I visited a firm that hires out site robots to facade contractors. They want a battery-powered tracked robot with two arms that sets curtain wall brackets at a slab edge, so that nobody has to work beyond the guardrail. They would take twenty a year, as a premium machine.

**The work**
- A bracket weighs up to 6 kg, has a 12 mm plate and must be held at any angle. Its M16 nuts are tightened to 120 N m over studs that stand up to 55 mm high.
- Anchors lie up to 1.2 m in front of the machine at slab level. They stray from the drawings, so it must find them itself.
- Each arm is to be rated for 20 kg at its flange.
- The slab can be 40 mm out of level under the machine, which must still stand firm.

**Getting there**
- The hoist takes 800 kg, through a gate 1.2 m wide and 2.2 m high.
- Ramps reach 10°. On the level they want 3 km/h.
- Cranes lift it by M16 eye bolts, which also take a tether at the edge.

**What it must fit**
- Their own tools need a flange to ISO 9409-1-80-6-M8.
- The arms must also go on their workshop stands: six M10 on a 210 mm circle, with two 8 mm pins.

**Use and upkeep**
- It works in dust and showers, for four hours between charges.
- Stop buttons need two channels.
- When an arm joint fails, they want to change it on site from a small stock of spares.

**For us**
We are machine builders with a small shop. Twenty a year won't pay for moulds or dies, and two fitters put each machine together by hand.

The designer's answer:

Lengths are in mm. Positions run back from the cabinet's front.

**1. Drive on tracks, work on legs**
With both arms out and 20 kg on each, I estimate the mass centre only 30 behind the first road wheel, which stands at 410. The machine can't work like that on its tracks. Moving the centre back 200 with ballast at 1,300 takes 720 × 200 / 660 = 218 kg, which breaks the hoist's limit. So four screw legs carry it at work. The front feet stand at 32, which is 378 ahead of that wheel. The front pair then carries 720 × 9.81 × 968 / 1,376 = 5.0 kN, or 2.5 kN each while both bear evenly. With one rear foot light, the front leg on that side takes half the weight, 720 × 9.81 / 2 = 3.5 kN. Arms swung aside add to it: with the mass centre only 54 off the middle it is 3.53 × (1 + 54/408) = 4.0 kN, so legs of 4 kN would be too weak. Feet can only push, so one front leg never takes more than the pair's 5.0 kN. The leg actuators are rated at 6 kN, which leaves 1 kN for the arms' starts and stops. They reach 50 below the tracks and draw up 200.

**2. The battery goes to the rear, for the ramp**
Folded for travel, the mass centre is estimated at 630 back and 795 high. It tips forward at atan(220/795) = 15.5°. With the 62 kg battery amidships, the centre would move about 48 forward and the angle would fall to 12°, too close to the 10° ramp. The battery therefore stands behind the rear door and slides out on two bearers.

**3. The shoulders go on the front face**
Arms on the deck would stand clear of the cabinet, but their shoulders would be about 1,660 high and behind its front edge. An anchor 1.2 m ahead would then be over 2.1 m away. On the front face the second joint is 266 ahead and 1,280 high, which makes it √(934² + 1,280²) = 1,585. The price is that gravity now loads the first joint as well. Both bases sit on one 20 mm aluminium plate, 560 apart, on the customer's bolt pattern.

**4. Links for the anchor and the tool dock**
Spare tools hang in front of the rear tower, about 1.4 m from either shoulder. Links of 862 and 729 make 1,591, so the arm gets there with its elbow bent. For an anchor 1,585 away, the tool's own length comes on top.

**5. Three drive sizes serve twelve joints**
One size for every joint would put 172 mm housings on the wrist. Six sizes would fill the spares shelf. Each drive is a frameless motor with a 120:1 strain wave gear, taken at 70 %:

| Joint | Estimated load, 20 kg with tool | Rated / peak |
|---|---|---|
| J1, J2 | 650, 641 N m | 685 / 800 (8.2 × 120 × 0.7 = 689) |
| J3 | 282 | 342 / 455 |
| J4, J5 | 65, 48 | 75 / 107 |

J6 uses the J4 drive, and carries what hangs off its axis: tool and bracket.

The payload alone, 862 + 729 + 159 = 1,750 out, asks 20 × 9.81 × 1.75 = 343 N m of J2; tool reach and links make up the rest. At the base the tilting moment is about 950 N m. With 0.9 kN of weight, that puts 2 × 950 / 0.1335 + 900 = 15 kN on a crossed roller bearing with a static rating of 53 kN, and 4 × 950 / (6 × 0.21) = 3 kN on the hardest-pulled M10. The spring brakes hold 8 × 120 = 960 N m at the large joints.

**6. A joint is a cartridge**
Building the gear straight into the casting saves a part, but then a site repair opens the gear. So motor, gear, brake, encoders and driver board are built and run in aside, and go into the housing as one. Axial screws hold the cartridge, its output bearing's outer ring centres it, and two hardened dowels carry the torque. The neighbouring link goes on a spigot with radial countersunk screws under a rubber band, which also seals the seam.

**7. Tool leads stay outside**
Power and data run through the hollow joints. The wrist's bore is 10 and its trunk cable 4.5, so the 6 mm tool lead no longer fits beside it. Three tool leads therefore run in an outside conduit of 28. Its loops limit J1 and J2 to 125° each way from the pose in which the conduit is strapped on, and the wrist joints to 80°. The safety board keeps these limits.

**8. One arm grips, the other tightens**
- A steady nut runner at 120 N m would exceed the wrist's peak of 107. A pulse tool takes most of its reaction on its own inertia.
- Its socket is bored 65 deep for the stud.
- The jaw opens to 51 and presses with 400 N. At a friction of 0.3 that holds 240 N, against 59 N of bracket.
- The guide rods lie to one side, so a bracket can lie across two pairs of pads 166 apart.
- Each tool has a depth camera and a range sensor.

**9. Hull and tracks**
Track motors stand inside a welded hull with 8 mm sides. At a pitch radius of 97, two tracks at 110 N m pull 2.3 kN; a 10° ramp asks 680 × 9.81 × sin 10° = 1.16 kN plus rolling drag. Ten teeth of 61 at 560°/s give 3.4 km/h. The idler's slide is clamped and tensioned from outside.

**10. Cabinet, power and stopping**
A frame of 48 square tubes, 40 × 4, carries the load. A folded sheet body would lose its stiffness at every door, so the 2 mm aluminium panels aren't counted on for stiffness. A floor, jambs, foam and filtered fans are there to keep out dust. Lifting bosses with M16 threads are welded through the deck rails.

The battery holds 51.2 × 120 = 6.1 kWh. Two-channel stops cut legs and tools at once, ramp arms and tracks down, and open the main contactor 0.5 s later. The tracks run only with the arms folded and the legs up.

**Making it, at twenty a year**
- Housings: A356, sand cast round cores, with seats milled afterwards. Patterns are affordable where dies aren't.
- Motor cases, covers, cones and bases: 6061, turned. Rotor shafts are 42CrMo4 and output flanges C45, with ground seats.
- Arm tubes: drawn 6061 with 4 mm walls, bonded and cross-pinned to cones and collars.
- Caps, lids, nut trays and camera holders: PA12, printed from powder, so no moulds.
- Frame: sawn S235 tube, welded, then tapped from templates.
- Hull and panels: laser-cut sheet and plate, folded where needed.
- Bought: motors, gears, bearings, brakes, encoders, tracks, track drives, leg actuators, swivel feet, battery, controllers, sensors and tool couplings.

**Assembly**
1. Build and run in the cartridges, then screw them into their housings.
2. Weld and coat hull and frame.
3. Fit track drives, idler slides, wheels and tracks.
4. Bed the frame on the hull in sealant; fit legs, battery and equipment trays.
5. Fit the arm plate, panels and deck.
6. Build each arm from its base outward, threading the trunk cable; close caps and bands.
7. Fit tools and conduits, then calibrate.

For service, each driver board lies behind a cap or lid. A cartridge comes out once its cables are unplugged and the trunk's crimps are out of their plug, its band and radial screws are off, the neighbouring link is drawn off and the axial screws are out.

**Check against the brief**
- Bracket of 6 kg at any angle: to be tested. At worst the gripped plate is √(531² + 271²) = 596 from J4's axis, so the bracket asks 35 N m; with tool and hand I estimate 7 kg as the lasting limit. Neither this nor the grip counts the bracket's own overhang, which has to be worked out from the customer's drawings.
- 20 kg at the flange: not shown. By estimate the motors carry it, tool included, but J1 has only 5 % in hand. Weighed links and the gears' average load over a work cycle must confirm it before a load test, or the large drive has to grow. With the tool on top, J1 needs 758 of its 800 N m peak, for short lifts at 250 mm/s. Farther out the wrist sets the limit.
- Studs of 55: met, with a 65 bore.
- M16 at 120 N m: to be tested. The runner gives 150 N m, but what its pulses leave for the wrist isn't known, nor whether the two set screws that hold it will keep it from turning. Both need the maker's reaction figures; if the screws slip, the runner needs a key.
- Anchors 1.2 m ahead: the links are long enough; both tools' poses at the anchor and the conduit loops are to be tested.
- Finding anchors: to be tested.
- Slab 40 out of level: firm standing is to be tested. The 50 of leg travel below the tracks is enough: 50 − 40 leaves them 10 clear. 40 across the 816 between the feet makes 4.7 over a pad's 96, more than its 4 mm of rubber, so each foot swivels on a ball: 10° each way, against atan(40/816) = 2.8°.
- 800 kg: met by estimate, at 680 kg.
- Gate: to be tested. The hard parts are about 955 wide and 1,915 high when folded, but the conduit loops stand out farther. Past 1,200 by 2,200, they need more straps.
- Ramp of 10°: met by estimate, at reduced speed and with softened stops. It tips at 15.5°, and pulls 2.3 kN against 1.16 kN plus drag.
- 3 km/h: met, at 3.4.
- Tool flange: met, with six M8 on 80, a 50 pilot and an 8 mm pin.
- Base pattern: six M10 and two 8 mm pins lie on 210; where the stands' pins lie must be asked of the customer.
- Two-channel stops: met, with two channels from each button to the safety relay.
- M16 eye bolts: the threads are there; bosses, frame and the four M10 that hold the hull need a proof load. The tether's pull isn't given, and has to be known first.
- Four hours: to be tested; the battery allows 1.5 kW on average, and the draw is still to be added up.
- Dust and showers: to be tested.
- Joint change on site: possible from three cartridge sizes; the time is to be tested.
- Nobody beyond the guardrail: open until finding, holding and tightening work unaided.
- Two fitters: the 62 kg battery has threads for lifting eyes; the other heavy units' masses are to be listed.
- Cost: not costed.

The weakest spots are the wrist's torque and the outside conduit. Whether its loops allow every dock pose needs a trial first.

design.py (build123d, millimetres) builds the pieces and their assembly, and ends with product, the parts list, where each made piece names the folder of its shop programs. Part 1 of 5:

FILE: design.py
"""Tracked facade robot: a battery carrier on rubber tracks and four legs, with two six-axis arms that set curtain wall brackets.

The front of the cabinet is x = 0 and the arms reach toward -x. The left arm (-y) holds the bracket, the right arm drives the nuts.
"""

import functools
import math
from collections import defaultdict
from types import SimpleNamespace as Sizes

from build123d import *


# ---------------------------------------------------------------- screws, by thread size; those without a lock nut go in with thread locker
PITCH = {2: 0.4, 3: 0.5, 4: 0.7, 5: 0.8, 6: 1, 8: 1.25, 10: 1.5, 12: 1.75, 16: 2, 20: 2.5}
CLEAR = {2: 2.4, 3: 3.4, 4: 4.5, 5: 5.5, 6: 6.6, 8: 9, 10: 11, 12: 13, 16: 17, 20: 21}
HEAD = {2: 3.8, 3: 5.5, 4: 7, 5: 8.5, 6: 10, 8: 13, 10: 16, 12: 18}  # ISO 4762
HEX_KEY = {2: 1.5, 3: 2.5, 4: 3, 5: 4, 6: 5, 8: 6, 10: 8, 12: 10}
SINK = {3: 6.2, 4: 7.5, 5: 9.1, 6: 10.5, 8: 14, 10: 18}  # counterbores
BUTTON = {4: (7.6, 2.2, 2.5), 5: (9.5, 2.75, 3)}  # ISO 7380: head, its height, key
CONE_HEAD = {3: 6.72, 4: 8.96, 5: 11.2}  # ISO 10642
WELL = {3: 8.5, 4: 10.5, 5: 12.5}  # down to a sunk countersink
FLATS = {3: 5.5, 4: 7, 10: 16, 20: 30}  # nuts and posts
NUT_H, LOCK_NUT_H = {4: 3.2, 10: 8.4, 20: 18}, {4: 5, 10: 11.4, 20: 24}  # ISO 4032; the M4 lock nut is ISO 10511
POST_STUD, BOARD_SCREW = 8, 8
LEAD_IN = 0.5
SLIP = 0.04  # comes off the tools' pilots; the joints' spigots and flanges have their own slip
CENTRING = 0.01  # play at each pilot inside a cartridge, which is finished to the measured size of its mate: four in series keep the cup within 0.02 of the ring's centre
TIGHT = 0.04  # goes on the pressed cable tubes; the rotor shafts have their own
DOWEL_TIGHT, DOWEL_FREE = 0.02, 0.03  # on the hole that keeps a dowel, and on the one that slips over it
CASE_FREE = 0.3  # round a motor case's flange: the output bearing on its lip centres the cartridge
DOWEL_POSITION = 0.025  # the zone that a joint's dowel holes lie in, from the seat and register of their piece
BOND = 0.1  # room for adhesive
RING_FIT = 0.012  # interference under the inner ring of a rotor's bearing, on a ground seat
CUP_PILOT, CASE_LIP, COVER_PILOT = 3, 1.8, 4  # the lengths of those pilots
SPRING_GAP, SPRING_W = 1.2, 2.3  # the wave spring behind a rotor's rear bearing: its fitted height and its width
UNDER_HEAD = 1.5  # wall left under a seam's countersunk screws, so that they work in shear

# ---------------------------------------------------------------- cabinet
LENGTH, HALF_WIDTH, SKIN = 1445, 430, 2
PANEL_FOOT, WAIST, DECK, TOWER_TOP = 475, 988, 1427, 1797
SEAM_X, TOWER_X, LEG_BAY, PANEL_GAP = 800, 1098, 70, 3
REAR_FOOT, FRONT_FOOT, APRON_FOOT = 972, 420, 948
TUBE, TUBE_WALL, TUBE_R = 40, 4, 6  # frame tube
CRUSH_D = 18  # sleeves welded through it for the bolts, and dressed flush
RAIL_Y = HALF_WIDTH - SKIN - TUBE / 2
SILL_Z, DECK_Z, TOWER_Z = PANEL_FOOT + SKIN + TUBE / 2, DECK - SKIN - TUBE / 2, TOWER_TOP - SKIN - TUBE / 2
FRONT_X, REAR_X, TOWER_POST_X = 50, LENGTH - SKIN - TUBE / 2, TOWER_X + SKIN + TUBE / 2
CORNER_X = (LEG_BAY + TUBE / 2, 1350)
POST_FOOT, INNER_POST_Y, END_RAIL = 335, 130, 720
FLOOR_RAIL_X, SHELF_RAIL_X = (330, 1110), (480, 1020)
CROSS_RAIL = 2 * RAIL_Y - TUBE
CROSS_HOLES = (-270, -100, 100, 270)
FLOOR_T, JAMB, DOOR_SEAL = 2, (8, 30), (3, 6)  # the sheets and bars that close the cabinet below and beside its doors, and the foam on the front jambs
JAMB_SPANS = {"Front jamb": (SILL_Z, WAIST), "Rear jamb": (SILL_Z + TUBE / 2, WAIST - 1.5 * TUBE)}
HULL_BOLT_Y, LUG = 315, (20, 50, 20)  # bolts into lugs on the hull
SILL_SCREWS, CORNER_SCREWS, FRONT_SCREWS = (130, 330, 1110, 1310), (610, 780, 945), (1186, 1275, 1361)
DECK_SIDE_SCREWS, DECK_TOP_SCREWS = (326, 488, 620, 863, 991), (120, 580, 1040)
TOWER_SIDE_SCREWS, TOWER_FRONT_SCREWS, REAR_SCREWS = (1478, 1610, 1740), (1455, 1640), (1050, 1350, 1715)
APRON_SCREWS, DOOR_SCREWS = (1040, 1115), (-330, 0, 330)
LATCH, LATCH_HOLE, PAWL_REACH = (40, 86), (32, 72), 69
# x, z, and which way the pawl points
UPPER_FRONT_LATCHES = [(x, z, way) for x in (142, 730) for z, way in ((1339, 1), (1057, -1))]
UPPER_REAR_LATCHES = [(878, 1339, 1), (878, 1064, -1), (1353, 1064, -1), (1201, 1710, 1), (1353, 1710, 1)]
LOWER_LATCH_Z = ((918, 1), (557, -1))
LOWER_FRONT_LATCHES = [(x, z, way) for x in (170, 723) for z, way in LOWER_LATCH_Z]
LOWER_REAR_LATCHES = [(x, z, way) for x in (878, 1277) for z, way in LOWER_LATCH_Z]
FRONT_LATCHES, REAR_LATCHES = ([(y, z, way) for y in (-apart, apart) for z, way in ((880, 1), (571, -1))] for apart in (255, 340))
TOWER_LATCHES = [(y, 1710, 1) for y in (-327, 327)]
STIFFENER_AT, STIFFENER_PITCH, STIFFENER_COUNT = (220, 1615), 48, 4  # y and z of the two rows of screws in the tower front
STIFFENER = (20, 260, 8)  # the bar behind each row
PLATE_T, PLATE_FOOT, PLATE_BOLT_Z, PLATE_PIN_Z = 20, 1145, (1200, 1330), 1240
PLATE_PIN_L, PLATE_SLOT = 50, (14, 12, 3.5)  # the left pin enters a round hole, the right one a level slot: length, depth, corner radius
ARM_Y, ARM_Z, PAD_T = 280, 1280, 40
CONDUIT_PORT, PORT_FLANGE, PORT_BOSS, PORT_SCREW = (70, 1360), (70, 44, 6), (42, 22), 27.5  # y, z in the arm plate, and the fitting there
STOP_AT, ISOLATOR_AT, CHARGE_AT, SWITCH_HOLE, CORD_HOLE = (-200, 1135), (200, 1135), (330, 1135), 22.3, 16.2  # y, z on the rear panel
ISOLATOR, ISOLATOR_HOLE, ISOLATOR_HOLES, ISOLATOR_STUDS = (72, 50), 59, 56, (36, 18)  # its body's side and depth; its M8 studs' spacing and length
FAN_AT, FAN, FAN_HOLES, FAN_T, FILTER = ((-200, 1275), (200, 1275)), 120, 105, 25, (125, 8)  # the fans blow in through filters, so that no dust is drawn through the seams
VENT_AT = ((-300, 1670), (300, 1670))  # the warm air leaves the tower through two more filters
SCREEN, SCREEN_Z, VESA = (400, 280, 14), 1620, 100
SHELF_Z, SHELF_REACH, SHELF_WIDTH, SHELF_T, STRUT_Y, STRUT_D, STRUT_R = 1062, 290, 600, 3, 200, 12, 25
PENDANT_AT = (LENGTH + SHELF_REACH - 130, -90)
STRUT_PATH = ((LENGTH + SHELF_T, 985), (1480, 985), (1625, 1015), (1625, SHELF_Z - SHELF_T))
DOCK_Y, DOCK_X, DOCK_T, DOCK_FORK = (-230, -60), 985, 12, 61
DOCK_SEAT, DOCK_PIN, DOCK_PIN_BC = (86, 2), (5, 16), 73  # a parked tool drops into the seat over two pins, which place and clock it
DECK_BEARER_Y = (-230, -20)  # tubes under the deck's fittings
NEST_AT, NEST, NEST_SLOT = (570, DECK_BEARER_Y[0]), (100, 100, 74), (13, 16, 40, 20)  # slot for plates of 12: width, floor, and its lead-in's width and depth
TRAY_AT, TRAY, POCKET_DEPTH = [(740, y) for y in DECK_BEARER_Y], (140, 190, 22), 5  # a nut stands 10 out of its pocket, for the socket to take
HOPPER_AT, HOPPER = (960, DECK_BEARER_Y[0]), (220, 170, 42)
DECK_SEAL = (6, 6, 1.8)  # foam behind the tower front: thickness, height, squeeze
LIFT_X, LIFT_BOSS = (200, 960), 25  # M16 for eye bolts, which lift, lash and tether the machine; plugged flush when it works
RADIO_AT, PRISM_AT = (1335, -200), (REAR_X, -185)
RADIO_GASKET = (80, 8)  # diameter and width of the foam ring round the roof's cable hole and screws

# ---------------------------------------------------------------- legs
LEG_X, LEG_D, LEG_ROD, LEG_FOOT, LEG_BOLT_Z = (32, 1408), 44, 25, 325, 915
LEG_RANGE = (-50, 200)  # the foot jacks the tracks 50 off the floor, and draws up 200
LEG_TRAVEL = LEG_RANGE[1]  # the feet ride fully up, nearly level with the idlers' axles, so that the tracks meet a step first
LEG_LEAD_Z, LEG_LEAD = 700, 6  # each leg's lead goes straight through a sleeve in its corner post, clear of the doors
LEG_OFFSET = CORNER_X[0] - TUBE / 2 - LEG_X[0]
SADDLE_T, SADDLE_SCREWS, COLLAR_T = 15, (365, 435), 8
CORNER_SLEEVES = (*SADDLE_SCREWS, LEG_LEAD_Z, LEG_BOLT_Z)
FOOT_D, FOOT_PAD, FOOT_H, FOOT_TAP = 100, 4, 60, 24
FOOT_HEX = (30, 34)  # the socket on the foot's ball: across its flats, and where it starts

# ---------------------------------------------------------------- undercarriage
HULL_Y, HULL_T, HULL_SKIN, HULL_TOP_T = 290, 8, 4, 3  # plate thicknesses
HULL_TOP = SILL_Z - TUBE / 2 - FLOOR_T
HULL_FRONT, HULL_REAR, HULL_FLOOR = 140, 1305, 118
HULL_OUTLINE = ((200, HULL_TOP - HULL_TOP_T), (HULL_FRONT, 405), (HULL_FRONT, 180), (360, 50), (1130, 50), (HULL_REAR, 105), (HULL_REAR, HULL_TOP - HULL_TOP_T))
FLOOR_PATH = ((156, 196), (290, HULL_FLOOR), (HULL_REAR - 14, HULL_FLOOR), (HULL_REAR - 14, HULL_TOP - HULL_TOP_T))
NOSE_PATH = ((210, HULL_TOP - HULL_TOP_T - 2), (153, 402), (153, 196))
FENDER_PATH = ((-428, 335), (-428, 392), (-350, HULL_TOP - HULL_TOP_T / 2), (350, HULL_TOP - HULL_TOP_T / 2), (428, 392), (428, 335))
FENDER_NOSE = (180, HULL_FRONT, 200)  # x of the skirt's foot, the fender's point and the top's front edge
HATCHES, HATCH_W, DRAIN_X, DRAIN_D = ((390, 1050), (1128, 1280)), 500, (330, 1240), 12  # over the axles' nuts, and over the motors
TRACK_Y, TRACK_W, TRACK_T, LUG_H, LINKS = 375, 150, 12, 12, 42
WHEEL_D, WHEEL_W, TYRE_T, TYRE_W, GROOVE_D = 120, 130, 6, 45, 70
WHEEL_AT = [(410 + 223 * k, LUG_H + TRACK_T + WHEEL_D / 2) for k in range(4)]
IDLER_AT, IDLER_SLOT = (205, 216), (-15, 45)  # forward to take up stretch; drawn back, it gives the track 80 of slack to go on over its wheels
T_NUT, IDLER_SCREW = (22, 8, 13.7, 16), 160  # DIN 508 M12 x 14: side, its height, neck, whole height
# The idler's axle is welded into a slide, which two M12 clamp to the hull: the track's peak pull of 500 N m takes 5 kN off the front screw's 40
SLIDE_X, SLIDE_H, SLIDE_T, SLIDE_SCREWS, SLIDE_HOLE = (-35, 175), 60, 15, (0, 100), 32
SLIDE_BLOCK = (60, 40, 20)  # on the slide, under its rear screw; the tension screw bears on its end
SPROCKET_AT, SPROCKET_R, SPROCKET_T, TEETH, TOOTH_H = (1196, 201), 91, 15, 10, 14
WHEEL_BEARING, WHEEL_FIT, JOURNAL_FIT, END_PLAY = (25, 52, 15), 0.035, 0.02, 0.2  # 6205, tight in the wheel and free on the axle
WHEEL_DISH, AXLE_FLANGE, AXLE_FLATS, AXLE_STUD, AXLE_RELIEF, END_TAP = 8, (50, 18), 46, (20, 35), (16.4, -2, -7), 22
DRIVE_PILOT, DRIVE_BC, DRIVE_SHAFT, DRIVE_KEY, HUB_BC = 90, 112, 32, (10, 8, 45), 84
KEYWAY = DRIVE_SHAFT / 2 + 3.3  # DIN 6885
COVER_T, COVER_TOP, COVER_X, SPACER_D = 3, 258, (285, 1150), 25
SPACER_AT, COVER_BOSS = ((320, 170), (630, 220), (790, 220), (1040, 190)), (46, 5)  # the front screw has a bright boss
LUG_X, TENSION_SCREW = 450, 130  # track tensioner; its lug stands on end, which leaves room for a spanner round head and lock nut

# ---------------------------------------------------------------- electrics
TRAY_T = 4
# The battery stands behind the rear door, where it weighs against the arms and slides out on its bearers
BATTERY_X, BATTERY_W, BATTERY_H, BATTERY_FOOT, BATTERY_PLUG = (1135, 1365), 540, 400, (40, 4), (1190, 760)  # plug: x, z on its right end
BEARER, BEARER_Y, BATTERY_SCREW_X = (CORNER_X[1] - FLOOR_RAIL_X[1] - TUBE, 60, 15), 290, (1165, 1295)
LOWER_TRAY, UPPER_TRAY = (FLOOR_RAIL_X, 290), (SHELF_RAIL_X, 370)  # its two rails, half its width
LOWER_WAYS, UPPER_WAYS, WAY_D = ((1010, 0),), ((900, 0),), 40
# length, width, height, and the places on the tray
LOWER_UNITS = {"Track driver": ((190, 110, 55), [(960, -190), (960, 190)]), "Main contactor": ((80, 60, 70), [(540, -70)]), "Main fuse": ((110, 60, 40), [(760, 20)]),
               "Converter": ((200, 100, 50), [(490, 190)]), "Safety relay": ((100, 120, 110), [(440, -200)]), "Leg driver": ((140, 110, 35), [(720, 190)]),
               "Tool contactor": ((70, 80, 60), [(400, 20)]), "Backup contactor": ((60, 60, 60), [(390, -70)]), "Converter fuse": ((60, 30, 36), [(550, 40)])}
UPPER_UNITS = {"Arm controller": ((451, 168, 150), [(750, -185), (750, 185)]), "Computer": ((230, 150, 70), [(700, 0)])}
POWER_BOARD, POWER_BOARD_AT, POWER_POST, BOARD_T = (160, 110), (720, -180), 12, 1.6
POWER_TERMINAL_H = 10  # studs and outlets, above the board
HOOD, HOOD_T, HOOD_SCREW_Y, HOOD_SLOT = (174, 124, 36), 2, 69, 11  # the power board's cover; its slots are narrower than a finger
MOTOR_PEGS = (3, 2.3, 10.9)  # the pegs of a Molex Mega-Fit header of six pins: diameter, aside and along
POWER_STUDS, POWER_OUTLETS = ((-58, 18), (-58, -18)), [(58, y) for y in (-33, -11, 11, 33)]  # plus and minus; arm and track of each side

# ---------------------------------------------------------------- arms
BASE_TO_J2, UPPER_ARM, FOREARM, WRIST_OFFSET, J5_TO_J6, J5_TO_FLANGE = 236, 862, 729, 201, 159, 154
UPPER_ARM_OFFSET, FOREARM_OFFSET = 260, 43
POSE = {"left": (-4, -18, 70, -57, -139, -35), "right": (92, 64, -111, 62, 70, -30)}  # from the stretched arm
# The cameras look out from the side of the tools. From out past the slab's edge both measure the anchor; at the bracket the left one watches socket, nut and stud from 220 away
SIGHTING = {"left": (-108, -17, 93, -76, -72, -90), "right": (128, 17, -101, 84, 52, -90)}
AT_BRACKET = {"left": (-117, -19, 111, -92, -63, -90), "right": (126, 12, -131, 119, 54, -90)}
PASSING = {"left": (0, -15, 115, 10, -180, -90), "right": (40, 45, 10, 115, 140, -90)}  # on their way in, the arms keep clear of each other and of the ceiling
DRAWN_IN = {"left": (70, -100, 155, -95, -215, -10), "right": (25, 65, 120, 60, 95, -30)}
GAP, BAND_T, BAND_LAP = 0.5, 2, 3  # each housing ends so far short of its seam; the band laps over the seam and seals it
BASE_D, BASE_BC, BASE_RIM, BASE_H, BASE_PIN, BASE_BORE, BASE_SCOOP = 245, 210, 20, 92, 8, 60, 26  # arm base: six M10 on 210, two pins of 8
ISO_BC, ISO_PILOT, ISO_PIN, FLANGE_D = 80, 50, 8, 100  # ISO 9409-1-80-6-M8
SENSOR_T, SENSOR_BC = 26, 54
UPPER_TUBE, FORE_TUBE, ARM_WALL, CONE_END, COLLAR_RIM = 136, 98, 4, 250, 4
COLLAR_LAP, TUBE_LAP, LAP_GAP = 20, 40, 0.25  # bonded laps, and their gap on each side, which takes up a drawn tube's scatter
LAP_PINS, LAP_PIN = 4, (5, 10)  # flush pins across each lap: they set the joints' axes parallel, and back the adhesive up
CONDUIT_D, STRAP_W, STRAP_T, STRAP_PAD, CONDUIT_RISE = 28, 16, 2.5, 5, 26
TOOL_LEADS = ((6, (5, 0)), (4, (-5, 0)), (5, (0, -8)))  # motor, camera and coupling: diameter, and place in the conduit's end


def joint_size(**given):
    """One size of joint, and the levels of its cartridge: z = 0 is the seam, and the output lies toward +z."""
    j = Sizes(**given)
    j.r = j.od / 2
    j.z_bearing = -j.bearing_h
    j.z_race = -j.bearing_h / 2 - 1.2
    j.ring_od = j.race - 0.6
    j.nose = j.ball[0] + 2.8
    j.z_ledge = j.z_bearing - j.collar
    j.z_spline = j.z_boss - j.cup
    j.z_spline_back = j.z_spline - j.spline_w
    j.z_web = j.z_spline_back - j.web
    j.z_stack = j.z_web - 1 - j.overhang
    j.z_stack_back = j.z_stack - j.stack
    j.z_case = j.z_stack_back - j.overhang - 2
    j.z_rim = j.z_case - 3
    j.z_rear = j.z_case + 1.2 - j.ball[2]
    j.z_cover = j.z_case - j.ball[2] - 1
    j.z_brake = j.z_cover - j.brake_h
    j.z_board = j.z_rim - j.post_h
    j.z_radial = GAP + j.band / 2
    j.coil_room = j.motor - 2 * j.rim + 1.6
    j.post_bc = (j.case + j.motor) / 2
    j.mount_seat = -1 - j.mount[0] - 0.4
    j.radial_seat = j.spigot + 2 * UNDER_HEAD + CONE_HEAD[j.radial[0]] - j.radial[0]
    j.band_bore = j.od - 2 * BAND_T - 2  # stretched on; drawn nearly as it is fitted
    return j


# Screw rings are thread, count, length and, where they lie on a face, circle; dowels are diameter and length. Only od and band show
# rated is the motor's continuous torque through the gear at 70 %; peak is the controller's limit, within what motor and gear give; amps are those of the two torques
# spring is the wave spring's thickness, waves, free height and fitted force
LARGE = joint_size(name="Large", od=172, band=14, wall=6, spigot=136, slip=0.09, lap=16, radial=(5, 16, 12), flange=162, mount=(5, 8, 30, 151), dowel=(5, 16), collar=10, body=141, ledge=143,
                   bearing_h=16, ring_bore=108, race=133.5, roller=5, output=(5, 16, 20, 116.5), gear=135, spline_w=17, spline=(6, 16, 30, 120), pitch_d=101.6, cup=30.6, z_boss=6,
                   boss=64, boss_bore=32, boss_t=15, cup_screws=(10, 8, 25, 50), tight=0.055, web=13.4, motor=130, stack=37, overhang=6.5, stator_bore=98, rotor_bore=82, rim=2.2, slots=24,
                   case=141, ball=(30, 42, 7), shaft_bore=23, tube=20, tube_bore=17, brake=84, brake_h=17, brake_screws=(4, 3, 25, 74), encoder=44, post=3, post_h=35,
                   board_d=142, lead_hole=(10, 56), motor_plug=17, trunk=8, spring=(0.4, 4, 2.7, 55), rated=685, peak=800, speed=120, amps=(34, 40))
MEDIUM = joint_size(name="Medium", od=140, band=12, wall=5, spigot=112, slip=0.07, lap=14, radial=(4, 16, 10), flange=132, mount=(4, 8, 25, 123.5), dowel=(4, 12), collar=8, body=115, ledge=116.6,
                    bearing_h=14, ring_bore=86, race=108, roller=4, output=(4, 16, 16, 93), gear=110, spline_w=14, spline=(5, 16, 25, 100), pitch_d=81.3, cup=25.8, z_boss=5,
                    boss=52, boss_bore=26, boss_t=12, cup_screws=(8, 8, 20, 40), tight=0.05, web=10.2, motor=95, stack=32, overhang=5.5, stator_bore=70, rotor_bore=57, rim=2.2, slots=18,
                    case=109, ball=(25, 37, 7), shaft_bore=20, tube=18, tube_bore=15, brake=66, brake_h=17, brake_screws=(3, 3, 25, 58), encoder=38, post=3, post_h=35,
                    board_d=112, lead_hole=(8, 42.5), motor_plug=23, trunk=7, spring=(0.4, 4, 2.2, 55), rated=342, peak=455, speed=150, amps=(21, 30))
SMALL = joint_size(name="Small", od=102, band=10, wall=4, spigot=78, slip=0.05, lap=11, radial=(3, 12, 8), flange=94, mount=(3, 6, 20, 87.5), dowel=(3, 10), collar=6, body=81.5, ledge=82.4,
                   bearing_h=12, ring_bore=56, race=74, roller=3, output=(3, 12, 14, 61.5), gear=70, spline_w=7.5, spline=(3, 16, 14, 62), pitch_d=50.8, cup=23.3, z_boss=5,
                   boss=32, boss_bore=16, boss_t=9, cup_screws=(5, 8, 14, 24), tight=0.036, web=7.7, motor=70, stack=12, overhang=4, stator_bore=51, rotor_bore=40, rim=2, slots=18,
                   case=81.5, ball=(17, 26, 5), shaft_bore=14, tube=12, tube_bore=10, brake=52, brake_h=14, brake_screws=(3, 3, 20, 45), encoder=28, post=3, post_h=30,
                   board_d=82, lead_hole=(5, 30), motor_plug=17, trunk=4.5, spring=(0.3, 3, 2.4, 30), rated=75, peak=107, speed=210, amps=(7, 10))
RATIO, POST_ANGLE, BRAKE_ANGLE, LEAD_ANGLE, HEAD_SCREW_Y = 120, 90, 60, 150, 6.5
BEND, TRUNK_PLUG, BRAKE_PLUG = 3.25, 17, 8  # a cable bends at so many diameters; how high the plugs stand on a board when they are mated

# An elbow housing: its joint size, the leg along z that takes the cartridge, the leg along x with the socket, and its cover
BASE_HOUSING = Sizes(j=LARGE, leg=BASE_TO_J2 - BASE_H, port=119, flat=True, twin=False)
SHOULDER_HOUSING = Sizes(j=LARGE, leg=UPPER_ARM_OFFSET - BASE_HOUSING.port, port=125, flat=False, twin=False)
FOREARM_HOUSING = Sizes(j=MEDIUM, leg=97, port=97, flat=False, twin=True)  # a socket on both legs
ELBOW_HOUSING = Sizes(j=MEDIUM, leg=UPPER_ARM_OFFSET - FOREARM_OFFSET - FOREARM_HOUSING.leg, port=97, flat=False, twin=False)
WRIST_HOUSING = Sizes(j=SMALL, leg=84, port=WRIST_OFFSET - FOREARM_OFFSET - 84, flat=False, twin=False)
HAND_HOUSING = Sizes(j=SMALL, leg=98, port=J5_TO_J6 - WRIST_HOUSING.leg, flat=True, twin=False)
CORNER = Location(Plane((0, 0, 0), x_dir=(1, 0, -1), z_dir=(-1, 0, -1)))  # looks out through a housing's outer corner
CAP_OVAL, CAP_SEAT, LID_OPENING, LID_SEAT, LID_TOP = (1.08, 0.76, 0.56), 0.55, 0.66, 0.6, 0.7  # in housing radii
CORE_R = 3  # inside corners of the castings
CAP_T, CAP_LUG, CAP_LUG_T, CAP_SCREW_IN, CAP_BOSS = 2.5, 7, 8, 6.5, 10
CAP_EDGE = 0.6  # radius under a cap's rim
FOAM_T, FOAM_GAP, FOAM_W = 3, 2, 4  # the seals of caps and lids, the gap that they fill, and their width
WRIST_FLANGE_H = J5_TO_FLANGE - HAND_HOUSING.leg - SENSOR_T

# ---------------------------------------------------------------- tools; z runs out from the flange
STEM_FLANGE, STEM_END, STEM_BORE = 12, 165, 40
STEM_SLOT = (10, 3.5)  # for the flange's pin: length along the radius, and corner radius
SLEEVE_D, SLEEVE_END = 104, 124
SLEEVE_PORTS = (((92, 108), (24, 62), 30, 58), ((74, 95.5), (112, 125), -8, 43))  # the leads' way in and out: diameters, z, first angle, arc
POST, POST_WALL, POST_R, POST_END, RANGER_HOLE = 70, 5, 2, 290, 8.5
POST_SCREW_Z, RANGER_Z, CAMERA_Z, CHEEK_SCREWS = (136, 154), 178, 222, ((-18, 262), (18, 262), (-18, 280), (18, 280))
CAMERA, HOLDER, HOLDER_SCREW_Z = (90, 25, 25), (116, 50, 32), 19
CHEEK_T, COUPLING_D, COUPLING_BC, GRIPPER_COUPLING, RUNNER_COUPLING = 5, 56, 40, (-8, 352), (0, 320)
COUPLING_T, COUPLING_PILOT, COUPLING_BOSS, COUPLING_PIN = 16, (20, 3), (26, 8), 6  # pilot and boss: diameter, height
RISER_H, RISER_BORE = 24, 14  # brings the coupling's face 13 out past the camera's
CONTACTS, CONTACT_X = (14, 18), 34  # the block that passes 24 V and CAN to a tool
JAW_Z, JAW_X, JAW, JAW_PAD, JAW_RANGE = 377, 128, (204, 80, 12), 3, (-18, 32)
ANVIL, ANVIL_SCREW = (16, 38), 10  # the fixed jaw's two faces, between the combs' tips
ANVIL_X, PAD_Z = JAW_X + JAW_RANGE[0] - 2 * JAW_PAD - 1, (JAW[0] - ANVIL[1]) / 2
GUIDE_D, GUIDE_Z, GUIDE_L, JAW_ROD = 12, 36, 185, 160
GUIDE_Y = -13  # the rods lie to the back of the jaws: a bracket comes in from the camera's side, lies across both pads and stops on the rods
BUSH_D, BUSH_L, BUSH_SEAT = 21, 30, 15  # linear ball bushes LM12UU
GRIPPER_BODY, GRIPPER_X, GRIPPER_SCREW_Z = (40, 140), -10, 58  # along x and z; its back face
ACTUATOR, ACTUATOR_HOLES, ACTUATOR_BOSS, ACTUATOR_SEAT = (42, 48), 31, 22, 21  # NEMA 17
RUNNER_Z, RUNNER_D, RUNNER_X, RUNNER_BLOCK = 325, 50, (40, 215), (118, 95, 76)  # block: where it starts, length, height
SOCKET_END, SOCKET_HEX, SOCKET_BORE = 305, 15, (17.5, 65)  # deep socket: the stud passes on through the nut
RUNNER_SCREWS = [(RUNNER_BLOCK[0] + x, RUNNER_Z + z) for x in (12, 83) for z in (-31.5, 31.5)]

UP = (Align.CENTER, Align.CENTER, Align.MIN)
DOWN = (Align.CENTER, Align.CENTER, Align.MAX)
FLIP = Rot(180, 0, 0)


# ================================================================ drawing aids
def corners(points):
    """A half section as (diameter, z); a third number chamfers that corner."""
    plain, out = [Vector(p[0] / 2, p[1]) for p in points], []
    for k, point in enumerate(points):
        if len(point) == 2:
            out.append(plain[k])
        else:
            out += [plain[k] + (plain[n] - plain[k]).normalized() * point[2] for n in (k - 1, (k + 1) % len(points))]
    return [(round(2 * p.X, 4), round(p.Y, 4)) for p in out]


def outline(points, plane=Plane.XY, radius=0):
    """A sketch with straight sides, and round corners if a radius is given."""
    with BuildSketch(plane) as sketch:
        with BuildLine():
            Polyline(*points, close=True)
        make_face()
        if radius:
            fillet(sketch.vertices(), radius)
    return sketch.sketch


def half_section(points):
    """The sketch that is revolved about z."""
    return outline([(d / 2, z) for d, z in corners(points)], Plane.XZ)


def turned(points):
    with BuildPart() as part:
        revolve(half_section(points), Axis.Z)
    return part.part


def ring_section(bore, od, z0, z1, edge=0.3):
    return [(bore, z0, edge), (od, z0, edge), (od, z1, edge), (bore, z1, edge)]


def strip(path, thickness, plane):
    """The section of a folded sheet about its middle line; the inside radius is one and a half thicknesses."""
    with BuildSketch(plane) as sketch:
        with BuildLine():
            FilletPolyline(*path, radius=2 * thickness)
        trace(line_width=thickness)
    return sketch.sketch


def frame(origin, x, z):
    return Location(Plane(origin, x_dir=x, z_dir=z))


def circle_of(count, diameter, z, start=0, down=False):
    """Places on a bolt circle."""
    return [Rot(0, 0, start + 360 * k / count) * Pos(diameter / 2, 0, z) * (FLIP if down else Pos()) for k in range(count)]


def bolt_ring(screws, z, down=False, start=0):
    return circle_of(screws[1], screws[3], z, start, down)


def radial_places(j, diameter):
    """The screws under a seam's band, looking outward."""
    return [place * Rot(0, 90, 0) for place in circle_of(j.radial[1], diameter, j.z_radial, 180 / j.radial[1])]


def drill(places, diameter, depth):
    """Holes that go down from each place."""
    with Locations(*places):
        Cylinder(diameter / 2, depth, align=DOWN, mode=Mode.SUBTRACT)


def counterbore(seats, thread, depth, above):
    """Clearance holes under screw seats, with room for the heads."""
    drill(seats, CLEAR[thread], depth)
    drill([seat * Pos(0, 0, above) for seat in seats], SINK[thread], above)


def tapped_depth(thread, engaged):
    return math.ceil(engaged + 3.5 * PITCH[thread])


def grid(xs, ys, z=0):
    return [Pos(x, y, z) for x in xs for y in ys]


def both(size):
    return (-size, size)


# ================================================================ joint cartridges
def motor_case_section(j):
    lip, room, seat = j.gear + 5 - CENTRING, j.coil_room, j.z_web + j.ball[2]
    waist = [(j.body, j.z_stack), (j.case, j.z_stack - 3)] if j.body > j.case else []
    return [(j.gear, j.z_bearing + CASE_LIP, LEAD_IN), (lip, j.z_bearing + CASE_LIP, 0.3), (lip, j.z_bearing), (j.flange - CASE_FREE, j.z_bearing, 0.3), (j.flange - CASE_FREE, j.z_ledge, 0.8),
            (j.body, j.z_ledge), *waist, (j.case, j.z_case, LEAD_IN), (j.motor + BOND / 2, j.z_case, LEAD_IN), (j.motor + BOND / 2, j.z_stack), (room, j.z_stack), (room, j.z_web),
            (j.ball[1] + BOND / 4, j.z_web, 0.3), (j.ball[1] + BOND / 4, seat), (j.ball[1] - 3, seat), (j.ball[1] - 3, j.z_spline_back - 1), (j.pitch_d + 3, j.z_spline_back - 1),
            (j.pitch_d + 3, j.z_spline_back), (j.gear, j.z_spline_back)]


def post_places(j, z):
    return circle_of(3, j.post_bc, z, POST_ANGLE, down=True)


def dowel_places(j, z):
    """Two dowels carry the torque from the cartridge to its housing; they stand so that it goes in one way only."""
    between = 180 / j.mount[1]
    return [Rot(0, 0, angle) * Pos(j.mount[3] / 2, 0, z) for angle in (between, 180 - between)]


def motor_case(j):
    """Holds the circular spline in front, the stator behind, and the rotor's front bearing between them."""
    with BuildPart() as case:
        revolve(half_section(motor_case_section(j)), Axis.Z)
        drill(bolt_ring(j.mount, j.z_bearing), CLEAR[j.mount[0]], j.collar)
        drill(dowel_places(j, j.z_bearing), j.dowel[0] + DOWEL_FREE, j.collar)
        drill(bolt_ring(j.spline, j.z_spline_back), j.spline[0], tapped_depth(j.spline[0], j.spline[2] - j.spline_w))
        drill(post_places(j, j.z_case), j.post, tapped_depth(j.post, POST_STUD - 3))
    return case.part


def motor_cover_section(j):
    front, seat, pilot, tip = j.z_rear + j.ball[2], j.z_rear - SPRING_GAP, j.motor + BOND / 2 - CENTRING, j.z_case + COVER_PILOT
    return [(j.ball[1] + CENTRING, front, 0.3), (j.coil_room, front), (j.coil_room, tip), (pilot, tip, 0.4), (pilot, j.z_case), (j.case, j.z_case, 0.3), (j.case, j.z_rim, 0.3),
            (j.brake, j.z_rim), (j.brake, j.z_cover, 0.3), (j.ball[1] - 4, j.z_cover), (j.ball[1] - 4, seat), (j.ball[1] + CENTRING, seat)]


def motor_cover(j):
    """Its thin rim centres it in the stator's seat: a transition fit, which the posts draw home.

    It carries the brake and the rotor's rear bearing, whose outer ring floats on a wave spring; the motor's leads pass through it.
    """
    with BuildPart() as cover:
        revolve(half_section(motor_cover_section(j)), Axis.Z)
        drill(post_places(j, j.z_rim), CLEAR[j.post], 3)
        drill(bolt_ring(j.brake_screws, j.z_cover, True, BRAKE_ANGLE), j.brake_screws[0], j.ball[2] + 2.2)
        drill(circle_of(1, 2 * j.lead_hole[1], j.z_rim, LEAD_ANGLE, down=True), j.lead_hole[0], 3 + COVER_PILOT)
    return cover.part


def wave_spring(j):
    """Preloads both of the rotor's bearings and takes up the scatter of the lengths between them; its crests stand 0.2 into the ring that they press."""
    thick, waves = j.spring[:2]
    radius, rise, count = (j.ball[1] - SPRING_W) / 2 - 0.2, SPRING_GAP + 0.2 - thick, 8 * waves
    with BuildPart() as spring:
        for wave in range(waves):
            for k in range(8 * wave, 8 * wave + 9):
                with BuildSketch(Plane.XZ.rotated((0, 0, 360 * k / count))):
                    with Locations((radius, thick / 2 + rise * math.sin(math.pi * k / 8) ** 2)):
                        Rectangle(SPRING_W, thick)
            loft(ruled=True)
    return spring.part


def rotor_shaft_section(j, stock=0):
    """stock is left on the journals and press seats for grinding."""
    journal, hub = j.ball[0] + RING_FIT + stock, j.rotor_bore - BOND / 2
    front, back, end = j.z_spline - 0.5, j.z_stack_back - 2, j.z_brake - 5
    gear_seat = brake_seat = j.ball[0] - 0.5 + j.tight + stock
    ring_seat, shoulder = j.ball[0] - 1 - BOND / 2, j.ball[0] + 2.6
    rear = j.z_case + 1.2
    return [(j.shaft_bore, front, 0.3), (gear_seat, front, 0.3), (gear_seat, j.z_spline_back), (journal, j.z_spline_back), (journal, j.z_web), (shoulder, j.z_web),
            (shoulder, j.z_stack + 4), (hub + 4, j.z_stack + 4), (hub + 4, j.z_stack + 2), (hub, j.z_stack + 2), (hub, back - 1, 1), (shoulder, back - 1), (shoulder, rear),
            (journal, rear), (journal, j.z_cover - 2), (brake_seat, j.z_cover - 2), (brake_seat, j.z_brake - 1), (ring_seat, j.z_brake - 1),
            (ring_seat, end, 0.2), (j.shaft_bore, end, 0.3)]


def rotor_shaft(j):
    """Hollow shaft: wave generator and brake hub are pressed on up to its bearings. It is in the case before the motor, so that its hub guides the rotor into the stator."""
    return turned(rotor_shaft_section(j))


def output_flange_section(j, stock=0):
    """stock is left on both pilots for grinding."""
    pilot, recess, room, face = j.ring_bore - CENTRING + stock, j.boss + CENTRING - stock, j.pitch_d + 1.6, j.z_boss - CUP_PILOT
    return [(j.tube, j.lap, LEAD_IN), (j.spigot - j.slip, j.lap, 0.8), (j.spigot - j.slip, 0, 0.3), (pilot, 0), (pilot, -3, LEAD_IN), (room, -3, 0.3), (room, face),
            (recess, face, 0.3), (recess, j.z_boss), (j.tube, j.z_boss)]


def output_seats(j):
    return bolt_ring(j.output, j.lap - j.output[0] - 0.5)


def radial_grip(j):
    return j.radial[2] - (j.radial_seat - j.spigot) / 2


def output_flange(j):
    """Joins the cup to the output bearing's inner ring, and is the spigot that the next link goes on."""
    with BuildPart() as flange:
        revolve(half_section(output_flange_section(j)), Axis.Z)
        counterbore(output_seats(j), j.output[0], j.lap, j.output[0] + 0.5)
        drill(bolt_ring(j.cup_screws, j.lap), CLEAR[j.cup_screws[0]], j.lap)
        drill(radial_places(j, j.spigot), j.radial[0], tapped_depth(j.radial[0], radial_grip(j)))
    return flange.part


def cable_tube_section(j):
    end = j.z_brake - 10
    return [(j.tube_bore, j.lap + 2, 0.3), (j.tube + 2, j.lap + 2, 0.2), (j.tube + 2, j.lap), (j.tube + TIGHT, j.lap), (j.tube + TIGHT, j.z_boss + 1), (j.tube - 0.06, j.z_boss),
            (j.tube - 0.06, end, 0.2), (j.tube_bore, end, 0.3)]


def cable_tube(j):
    """Turns with the output, guards the cable from the rotor, and carries the output encoder's ring."""
    return turned(cable_tube_section(j))


def raceway(j, side):
    """The V in the outer (1) or inner (-1) ring that the crossed rollers run in, from the output's side down."""
    land, apex = j.race + side * (j.race - j.ring_od), j.race + side * j.roller * math.sqrt(2)
    half = abs(apex - land) / 2
    return [(land, j.z_race + half), (apex, j.z_race), (land, j.z_race - half)]


def output_bearing_outer(j):
    """Crossed roller bearing, outer ring: the screws' heads lie in notches that are open to the outside. The rollers are left out"""
    track, recess, thread = raceway(j, 1), j.ring_od + 6, j.mount[0]
    bore, seats = track[0][0], bolt_ring(j.mount, j.mount_seat)
    with BuildPart() as ring:
        revolve(half_section([(recess, -1), (j.flange - j.slip, -1, 0.4), (j.flange - j.slip, j.z_bearing, LEAD_IN), (j.gear + 5, j.z_bearing, 0.3), (j.gear + 5, j.z_bearing + 2),
                              (bore, j.z_bearing + 2), *track[::-1], (bore, -4.5), (recess, -4.5)]), Axis.Z)
        counterbore(seats, thread, j.bearing_h, 7)
        with Locations(*seats):
            Box(10, SINK[thread] - 0.2, 7, align=(Align.MIN, Align.CENTER, Align.MIN), mode=Mode.SUBTRACT)
    return ring.part


def output_bearing_inner(j):
    with BuildPart() as ring:
        revolve(half_section([(j.ring_bore, 0, LEAD_IN), (j.ring_od, 0, LEAD_IN), *raceway(j, -1), (j.ring_od, j.z_bearing + 2), (j.ring_bore, j.z_bearing + 2, 0.3)]), Axis.Z)
        drill(bolt_ring(j.output, 0), j.output[0], j.bearing_h)
    return ring.part


def output_seal(j):
    """Lip seal between the output bearing's rings."""
    return turned([(j.ring_od + 6, -4.5, 0.3), (j.ring_od + 6, -1.2), (j.ring_od + 4.4, -1.2), (j.ring_od + 4.4, -3.3), (j.ring_od + 2.6, -3.3), (j.ring_od + 1, -1.2), (j.ring_od - 0.4, -1.8),
                   (j.ring_od + 1.6, -4.5)])


def circular_spline(j):
    """The strain wave set's rigid ring; its fine teeth are drawn as a smooth face"""
    with BuildPart() as ring:
        revolve(half_section(ring_section(j.pitch_d + 0.2, j.gear - CENTRING, j.z_spline_back, j.z_spline, LEAD_IN)), Axis.Z)
        drill(bolt_ring(j.spline, j.z_spline), CLEAR[j.spline[0]], j.spline_w)
    return ring.part


def flexspline(j):
    teeth, floor, hub = j.pitch_d - 0.5, j.z_boss - CUP_PILOT - 1.2, j.z_boss - j.boss_t
    with BuildPart() as cup:
        revolve(half_section([(j.boss_bore, j.z_boss), (j.boss, j.z_boss, 0.4), (j.boss, floor), (teeth - 1, floor, 2.5), (teeth - 1, j.z_spline + 1), (teeth, j.z_spline),
                              (teeth, j.z_spline_back), (teeth - 2.6, j.z_spline_back), (teeth - 2.6, floor - 0.8, 2), (j.boss, floor - 0.8), (j.boss, hub), (j.boss_bore, hub)]), Axis.Z)
        drill(bolt_ring(j.cup_screws, j.z_boss), j.cup_screws[0], j.boss_t)
    return cup.part


def wave_generator(j):
    """Cam with its thin ball bearing; its hub's nose stops on the inner ring of the rotor's front bearing. It is oval by a few tenths, and drawn round"""
    od, balls, front = j.pitch_d - 3.5, 0.82 * j.pitch_d, j.z_spline - 0.5
    groove, bore, free, stop = 0.06 * j.pitch_d, j.ball[0] - 0.5, j.ball[0] + 0.2, j.z_web + j.ball[2]
    return turned([(bore, front, 0.3), (balls - groove, front), (balls - groove, front - 3), (balls + groove, front - 3), (balls + groove, front), (od, front, 0.3),
                   (od, j.z_spline_back, 0.3), (j.nose, j.z_spline_back), (j.nose, stop), (free, stop), (free, j.z_spline_back + 0.3), (bore, j.z_spline_back + 1)])


def stator(j):
    with BuildPart() as stack:
        revolve(half_section(ring_section(j.stator_bore, j.motor, j.z_stack_back, j.z_stack)), Axis.Z)
    return stack.part


def windings(j):
    """The coils' heads at both ends of the stack."""
    outer, inner = j.motor - 2 * j.rim, j.stator_bore + 2.6
    with BuildPart() as coils:
        for z in (j.z_stack, j.z_stack_back - j.overhang):
            revolve(half_section(ring_section(inner, outer, z, z + j.overhang, 1.2)), Axis.Z)
        with Locations(*circle_of(j.slots, (outer + inner) / 2, j.z_stack + j.overhang), *circle_of(j.slots, (outer + inner) / 2, j.z_stack_back - j.overhang)):
            Box((outer - inner) / 2 + 2, 1.2, j.overhang, mode=Mode.SUBTRACT)
    return coils.part


def rotor(j):
    return turned(ring_section(j.rotor_bore, j.stator_bore - 1.2, j.z_stack_back - 2, j.z_stack + 2))


def brake_body(j):
    """Spring-applied brake: friction flange, three sleeves, armature and coil."""
    bore = j.ball[0] + 7
    with BuildPart() as brake:
        revolve(half_section(ring_section(bore, j.brake, j.z_cover - 2, j.z_cover)), Axis.Z)
        revolve(half_section([(bore, j.z_cover - 5), (j.brake, j.z_cover - 5), (j.brake, j.z_cover - 7), (j.brake - 2, j.z_cover - 7.5), (j.brake, j.z_cover - 8),
                              (j.brake, j.z_brake, 0.5), (bore, j.z_brake)]), Axis.Z)
        with Locations(*bolt_ring(j.brake_screws, j.z_cover - 5, start=BRAKE_ANGLE)):
            Cylinder(j.brake_screws[0] / 2 + 1.3, 3, align=UP)
        drill(bolt_ring(j.brake_screws, j.z_cover, start=BRAKE_ANGLE), CLEAR[j.brake_screws[0]], j.brake_h)
        drill(head_places(j, j.z_brake), 2, 6)
    return brake.part


def brake_disc(j):
    """Its hub's nose stops on the inner ring of the rotor's rear bearing, which sets the disc midway in its gap."""
    bore, free, disc = j.ball[0] - 0.5, j.ball[0] + 0.2, j.brake_screws[3] - j.brake_screws[0] - 4.6
    return turned([(bore, j.z_cover - 3), (free, j.z_cover - 2.3), (free, j.z_rear), (j.nose, j.z_rear), (j.nose, j.z_cover - 2.2), (disc, j.z_cover - 2.2), (disc, j.z_cover - 4.8),
                   (bore + 5, j.z_cover - 4.8), (bore + 5, j.z_cover - 12), (bore, j.z_cover - 12, 0.2)])


def motor_encoder(j):
    return turned(ring_section(j.ball[0] - 1, j.encoder, j.z_brake - 5, j.z_brake - 1, 0.2))


def output_encoder(j):
    return turned(ring_section(j.tube, j.encoder, j.z_brake - 10, j.z_brake - 6, 0.2))


def head_places(j, z):
    return [place * FLIP for place in grid([j.encoder / 2 + 8], both(HEAD_SCREW_Y), z)]


def encoder_head(j):
    """Reads both magnet rings across a gap of 0.8."""
    with BuildPart() as head:
        with Locations((j.encoder / 2 + 6.8, 0, j.z_brake)):
            Box(12, 19, 10, align=DOWN)
        drill(head_places(j, j.z_brake - 10), CLEAR[2], 10)
    return head.part


def tube_bush(j):
    """Steadies the cable tube in the rotor shaft's rear end."""
    return turned(ring_section(j.tube, j.shaft_bore, j.z_brake - 5, j.z_brake + 5, 0.2))


def board_holes(j):
    """The board's parts face away from the motor, so its y runs against the joint's."""
    return circle_of(3, j.post_bc, BOARD_T, -POST_ANGLE)


def board_sockets(j):
    """The trunk's two sockets face the cap; those of motor, brake and encoder face the motor."""
    lead = (Rot(0, 0, -LEAD_ANGLE) * Pos(j.lead_hole[1], 0, 0)).position
    return {"through": (-2 * BEND * j.trunk, 0), "aside": (j.tube / 2 + 7, 0), "motor": (lead.X, lead.Y), "brake": (0, j.brake / 2 + 9), "encoder": (j.encoder / 2 + 20, 0)}


def driver_board(j):
    with BuildPart() as board:
        with BuildSketch():
            Circle(j.board_d / 2)
            Circle(j.tube / 2, mode=Mode.SUBTRACT)
        extrude(amount=BOARD_T)
        drill(board_holes(j), j.post + 0.2, BOARD_T)
        if j is LARGE:
            (x, y), (peg, aside, along) = board_sockets(j)["motor"], MOTOR_PEGS
            drill([Pos(x + aside, y + way * along, BOARD_T) for way in (-1, 1)], peg, BOARD_T)
    return board.part


# ================================================================ arm housings, caps and tubes
def capsule(radius, points, rounded=()):
    """A sketch for a body that is a ball below z = 0 and follows the points above it, of which some may be rounded."""
    with BuildSketch(Plane.XZ) as sketch:
        with BuildLine():
            Polyline((radius, 0), *[(d / 2, z) for d, z in points], (0, points[-1][1]), (0, -radius))
            RadiusArc((radius, 0), (0, -radius), radius)
        make_face()
        for diameter, z in rounded:
            fillet(sketch.vertices().sort_by_distance((diameter / 2, z, 0))[0], CORE_R)
    return sketch.sketch.rotate(Axis.Z, 180)


@functools.cache
def elbow(radius, leg, port, blend=0.2):
    """The skin of a housing: two barrels that flow into each other round a ball."""
    with BuildPart() as skin:
        revolve(capsule(radius, [(2 * radius, leg)]), Axis.Z)
        with Locations(Plane.YZ):
            Cylinder(radius - 1, port, align=UP)
        if blend:
            fillet([e for e in skin.edges() if e.geom_type == GeomType.BSPLINE], blend * radius)
    return skin.part


def socket_frame(length, along_x):
    """A socket's seam, with z running into the housing."""
    return frame((length, 0, 0), (0, 0, 1), (-1, 0, 0)) if along_x else Pos(0, 0, length) * FLIP


def cartridge_seam(h):
    """Under a flat lid the cartridge stands two screws further round, so that the trunk's loop lies beside the lid."""
    return Pos(0, 0, h.leg) * Rot(0, 0, -720 / h.j.mount[1] * h.flat)


def ledge_end(j):
    return j.z_ledge - tapped_depth(j.mount[0], j.mount[2] + j.z_ledge - j.mount_seat) - 3

def housing_room(h, prints=0):
    """What the core leaves hollow: 2 of stock stay on the seats, and prints run on past both ends."""
    j, inner = h.j, h.j.r - h.j.wall
    throat = j.spigot - 12

    def socket(length, diameter):
        ring = length - j.lap - 4
        return [(diameter, max(ring - 0.4 * (diameter - throat), inner + 1)), (throat, ring), (throat, length + prints)]

    ledge = h.leg + ledge_end(j)
    seat = [(2 * inner, ledge - 8), (j.ledge - 4, ledge), (j.ledge - 4, h.leg + j.z_ledge + 2), (j.flange - 4, h.leg + j.z_ledge + 8), (j.flange - 4, h.leg + prints)]
    port = socket(h.port, 2 * inner - 2)
    with BuildSketch(Plane.XZ.rotated((180, 0, 0))) as along_x:
        Polygon((0, 0), (port[-1][1], 0), *[(x, d / 2) for d, x in reversed(port)], (0, inner - 1), align=None)
        fillet(along_x.vertices().sort_by_distance((port[0][1], inner - 1, 0))[0], CORE_R)
    with BuildPart() as room:
        leg = socket(h.leg, 2 * inner) if h.twin else seat
        revolve(capsule(inner, leg, leg[::3]), Axis.Z)
        revolve(along_x.sketch, Axis.X)
        with Locations(*[CORNER * place * Pos(0, math.copysign(20 - CAP_LUG - 2, place.position.Y), 0) for place in cap_screws(h, cap_seat(h) - CAP_LUG_T)]):
            Box(2 * CAP_LUG + 4, 40, CAP_LUG_T + 2.5, align=UP, mode=Mode.SUBTRACT)
        fillet([e for e in room.edges(Select.NEW) if abs(e.position_at(0.5).length - inner) < 0.01], CORE_R)  # the lugs' roots
    return room.part


def cap_seat(h):
    return round(h.j.r * (LID_SEAT if h.flat else CAP_SEAT))


def cap_screws(h, z):
    return grid([0], both(round(h.j.r * (LID_OPENING if h.flat else CAP_OVAL[1]) - CAP_SCREW_IN)), z)


def cap_outline(h, less=0):
    """An oval of four arcs for the blue caps, a circle for the grey lids."""
    a, b, tip = (h.j.r * k - less for k in CAP_OVAL)
    side = ((a - tip) ** 2 + b**2 - tip**2) / (2 * (b - tip))
    reach = side / (side - tip)
    x, y = (a - tip) * reach, (b - side) * (1 - reach)
    with BuildSketch() as sketch:
        if h.flat:
            Circle(h.j.r * LID_OPENING - less)
        else:
            with BuildLine():
                for way in (1, -1):
                    ThreePointArc((way * x, -y), (way * a, 0), (way * x, y))
                    ThreePointArc((-x, way * y), (0, way * b), (x, way * y))
            make_face()
    return sketch.sketch


def cap_opening(h):
    """The cap's outline less two lugs; the corners are as round as the cutter leaves them."""
    with BuildSketch() as sketch:
        add(cap_outline(h))
        with Locations(*cap_screws(h, 0)):
            Circle(CAP_LUG + 1, mode=Mode.SUBTRACT)
        fillet([v for v in sketch.vertices() if abs(v.X) < 2 * CAP_LUG and abs(v.Y) > 1], 8.5)
    return sketch.sketch


def radial_holes(j, seam):
    """Countersunk at the foot of a well, so that the screws centre themselves and sit close to the spigot."""
    head, clear, well = CONE_HEAD[j.radial[0]], CLEAR[j.radial[0]], WELL[j.radial[0]]
    top, foot = (j.od - BAND_T - j.radial_seat) / 2, (j.spigot - j.radial_seat) / 2 - 1
    mouth = well - 2.5  # between it and the well's wall lies what the drill's point has left
    hole = turned([(0, top), (well, top), (well, (mouth - head) / 2 + 0.75), (mouth, (mouth - head) / 2), (clear, (clear - head) / 2), (clear, foot), (0, foot)])
    add([seam * place * hole for place in radial_places(j, j.radial_seat)], mode=Mode.SUBTRACT)


def band_step(j, z0, z1):
    return turned([(j.od - 2 * BAND_T, z0), (j.od + 2, z0), (j.od + 2, z1), (j.od - 2 * BAND_T, z1)])


def cut_socket(j, seam):
    """The bore for a spigot, the step for the band, and the radial screws under it."""
    bore = [(0, -1), (j.spigot + 1.6, -1), (j.spigot + 1.6, GAP), (j.spigot, GAP + 0.8), (j.spigot, j.lap), (j.spigot - 8, j.lap), (j.spigot - 8, j.lap + 8), (0, j.lap + 8)]
    add([seam * turned(bore), seam * band_step(j, -1, GAP + j.band)], mode=Mode.SUBTRACT)
    radial_holes(j, seam)


def housing(h):
    """A cast elbow with a seat for its cartridge, a socket for the link before or after it, and a hatch in the corner."""
    j, seam = h.j, cartridge_seam(h)
    with BuildPart() as part:
        add(elbow(j.r, h.leg - GAP, h.port - GAP))
        add(housing_room(h), mode=Mode.SUBTRACT)
        cut_socket(j, socket_frame(h.port, True))
        if h.twin:
            cut_socket(j, socket_frame(h.leg, False))
        else:
            seat = [(0, 0), (j.flange + 1.6, 0), (j.flange + 1.6, -GAP), (j.flange, -GAP - 0.8), (j.flange, j.z_ledge), (j.ledge, j.z_ledge), (j.ledge, ledge_end(j) - 4), (0, ledge_end(j) - 4)]
            add([seam * turned(seat), seam * band_step(j, -BAND_LAP, 1)], mode=Mode.SUBTRACT)
            drill([seam * place for place in dowel_places(j, j.z_ledge)], j.dowel[0] - DOWEL_TIGHT, j.dowel[1] / 2 + 2)
            drill([seam * place for place in bolt_ring(j.mount, j.z_ledge)], j.mount[0], j.z_ledge - ledge_end(j) - 3)
        if h.flat:
            with Locations(CORNER * Pos(0, 0, cap_seat(h))):
                Cylinder(j.r, j.r, align=UP, mode=Mode.SUBTRACT)
        else:
            extrude(CORNER * Pos(0, 0, cap_seat(h)) * cap_outline(h), j.r, dir=Plane(CORNER).z_dir, mode=Mode.SUBTRACT)
        extrude(CORNER * Pos(0, 0, hatch_floor(h)) * cap_opening(h), j.r, dir=Plane(CORNER).z_dir, mode=Mode.SUBTRACT)
        drill([CORNER * place for place in cap_screws(h, cap_seat(h))], 3, CAP_LUG_T)
    return part.part


def hatch_floor(h):
    return cap_seat(h) - CAP_LUG_T - 2 if h.flat else round(0.16 * h.j.r)


def cap(h):
    """The blue cap: the housing's skin carried on over the hatch, with two bosses that stand on the lugs; the screws' heads seal on the nylon. Its rim is round underneath, and slips in past the foam."""
    r, seat, back = h.j.r, cap_seat(h), CORNER.inverse()
    with BuildPart() as shell:
        add(back * elbow(r, 1.5 * r, 1.5 * r, 0))
        extrude(Pos(0, 0, hatch_floor(h)) * cap_outline(h, FOAM_GAP), r, dir=(0, 0, 1), mode=Mode.INTERSECT)
        with Locations(*cap_screws(h, seat)):
            bosses = Cylinder(CAP_BOSS / 2, r, align=UP, mode=Mode.PRIVATE) & shell.part
        add(back * elbow(r - CAP_T, r, r, 0), mode=Mode.SUBTRACT)
        fillet(shell.edges(Select.NEW), CAP_EDGE)
        add(bosses)
        counterbore(cap_screws(h, seat + 4), 3, 4, r)
    return shell.part


def cap_seal(h):
    """Foam tape round the inside of the hatch; the cap's edge squeezes it by a third."""
    r, back, floor = h.j.r, CORNER.inverse(), Pos(0, 0, hatch_floor(h))
    with BuildPart() as tape:
        add(back * elbow(r - 0.3, 1.5 * r, 1.5 * r, 0))
        extrude(floor * cap_outline(h), r, dir=(0, 0, 1), mode=Mode.INTERSECT)
        extrude(floor * cap_outline(h, FOAM_T), r, dir=(0, 0, 1), mode=Mode.SUBTRACT)
        add(back * elbow(r - 0.3 - FOAM_W, 1.6 * r, 1.6 * r, 0), mode=Mode.SUBTRACT)
        drill(cap_screws(h, cap_seat(h)), 4 * CAP_LUG, r)  # it rides over the lugs
    return tape.part


def lid(h):
    """The flat grey lid of the first and the last joint; two bosses stand on the lugs and leave the gasket its gap."""
    r, seat = h.j.r, cap_seat(h)
    with BuildPart() as part:
        Sphere(r)
        with Locations((0, 0, seat + FOAM_GAP)):
            Cylinder(r, round(LID_TOP * r) - seat - FOAM_GAP, align=UP, mode=Mode.INTERSECT)
        with Locations(*cap_screws(h, seat)):
            Cylinder(CAP_BOSS / 2, FOAM_GAP, align=UP)
        counterbore(cap_screws(h, seat + FOAM_GAP), 3, FOAM_GAP, r)
    return part.part


def lid_gasket(h):
    rim = math.floor(math.sqrt(h.j.r**2 - (cap_seat(h) + FOAM_GAP) ** 2) * 2) - 1
    return pipe(rim, FOAM_W, FOAM_T)


def band(j):
    """Rubber band over a seam and its screws; at a joint, its greased lip slides on the next housing."""
    return pipe(j.od, (j.od - j.band_bore) / 2, j.band + BAND_LAP)


def collar_lap(j):
    """The bore of the cone or tube that a collar is bonded into."""
    return {"Large": LARGE.od - 2, "Medium": UPPER_TUBE, "Small": FORE_TUBE}[j.name] - 2 * ARM_WALL


def lap_pins(diameter, z):
    """The pins of a lap, looking outward from a diameter."""
    return [place * Rot(0, 90, 0) for place in circle_of(LAP_PINS, diameter, z)]


def tube_collar_section(j):
    lap, rim, end = collar_lap(j) - 2 * LAP_GAP, GAP - COLLAR_RIM, GAP - COLLAR_RIM - COLLAR_LAP
    bore = j.spigot - 2 * math.ceil(radial_grip(j) + 0.5)
    return [(bore, j.lap - 0.5, LEAD_IN), (j.spigot - j.slip, j.lap - 0.5, 0.8), (j.spigot - j.slip, GAP), (j.od - 2 * BAND_T, GAP, 0.3), (j.od - 2 * BAND_T, rim, 0.3), (lap, rim), (lap, end, 1),
            (lap - 7, end, LEAD_IN), (lap - 7, rim - 3), (bore, rim - 1)]


def tube_collar(j):
    """Ends an arm tube in the same spigot as a joint's output."""
    with BuildPart() as collar:
        revolve(half_section(tube_collar_section(j)), Axis.Z)
        drill(radial_places(j, j.spigot), j.radial[0], radial_grip(j) + 3)
        drill(lap_pins(collar_lap(j), GAP - COLLAR_RIM - COLLAR_LAP / 2), LAP_PIN[0] + DOWEL_FREE, LAP_PIN[1])
    return collar.part


def cone_section(h, tube):
    """The flared end of an arm tube, from the collar's rim; z is measured from the joint's axis."""
    start, bore, lap = h.port - GAP + COLLAR_RIM, collar_lap(h.j), tube - 2 * ARM_WALL - 2 * LAP_GAP
    straight, end = start + COLLAR_LAP + 2, CONE_END + TUBE_LAP
    return [(bore, start, LEAD_IN), (h.j.od - 2, start, 0.3), (h.j.od - 2, straight), (tube, CONE_END), (lap, CONE_END), (lap, end, 1), (lap - 7, end, LEAD_IN), (lap - 7, CONE_END - 6),
            (tube - 2 * ARM_WALL + 2, CONE_END - 12), (bore, straight)]


def cone_laps(h, tube):
    """The outside diameter and the middle of the laps at a cone's two ends."""
    return (h.j.od - 2, h.port - GAP + COLLAR_RIM + COLLAR_LAP / 2), (tube, CONE_END + TUBE_LAP / 2)


def arm_cone(h, tube):
    wide, narrow = cone_laps(h, tube)
    with BuildPart() as cone:
        revolve(half_section(cone_section(h, tube)), Axis.Z)
        drill(lap_pins(*wide), LAP_PIN[0] - DOWEL_TIGHT, LAP_PIN[1])
        drill(lap_pins(*narrow), LAP_PIN[0] + DOWEL_FREE, LAP_PIN[1])
    return cone.part


def make_upper_arm_cone():
    return arm_cone(SHOULDER_HOUSING, UPPER_TUBE)


def make_forearm_cone():
    return arm_cone(FOREARM_HOUSING, FORE_TUBE)


UPPER_TUBE_L = UPPER_ARM - ELBOW_HOUSING.port + GAP - COLLAR_RIM - CONE_END
FORE_TUBE_L = FOREARM - WRIST_HOUSING.port + GAP - COLLAR_RIM - CONE_END


def pipe(diameter, wall, length):
    with BuildPart() as part:
        Cylinder(diameter / 2, length, align=UP)
        Cylinder(diameter / 2 - wall, length, align=UP, mode=Mode.SUBTRACT)
    return part.part


def arm_tube(diameter, length):
    with BuildPart() as tube:
        add(pipe(diameter, ARM_WALL, length))
        drill(lap_pins(diameter, TUBE_LAP / 2) + lap_pins(diameter, length - COLLAR_LAP / 2), LAP_PIN[0] - DOWEL_TIGHT, LAP_PIN[1])
    return tube.part


def make_upper_arm_tube():
    return arm_tube(UPPER_TUBE, UPPER_TUBE_L)


def make_forearm_tube():
    return arm_tube(FORE_TUBE, FORE_TUBE_L)


BASE_SEAM = Pos(0, 0, BASE_H) * FLIP
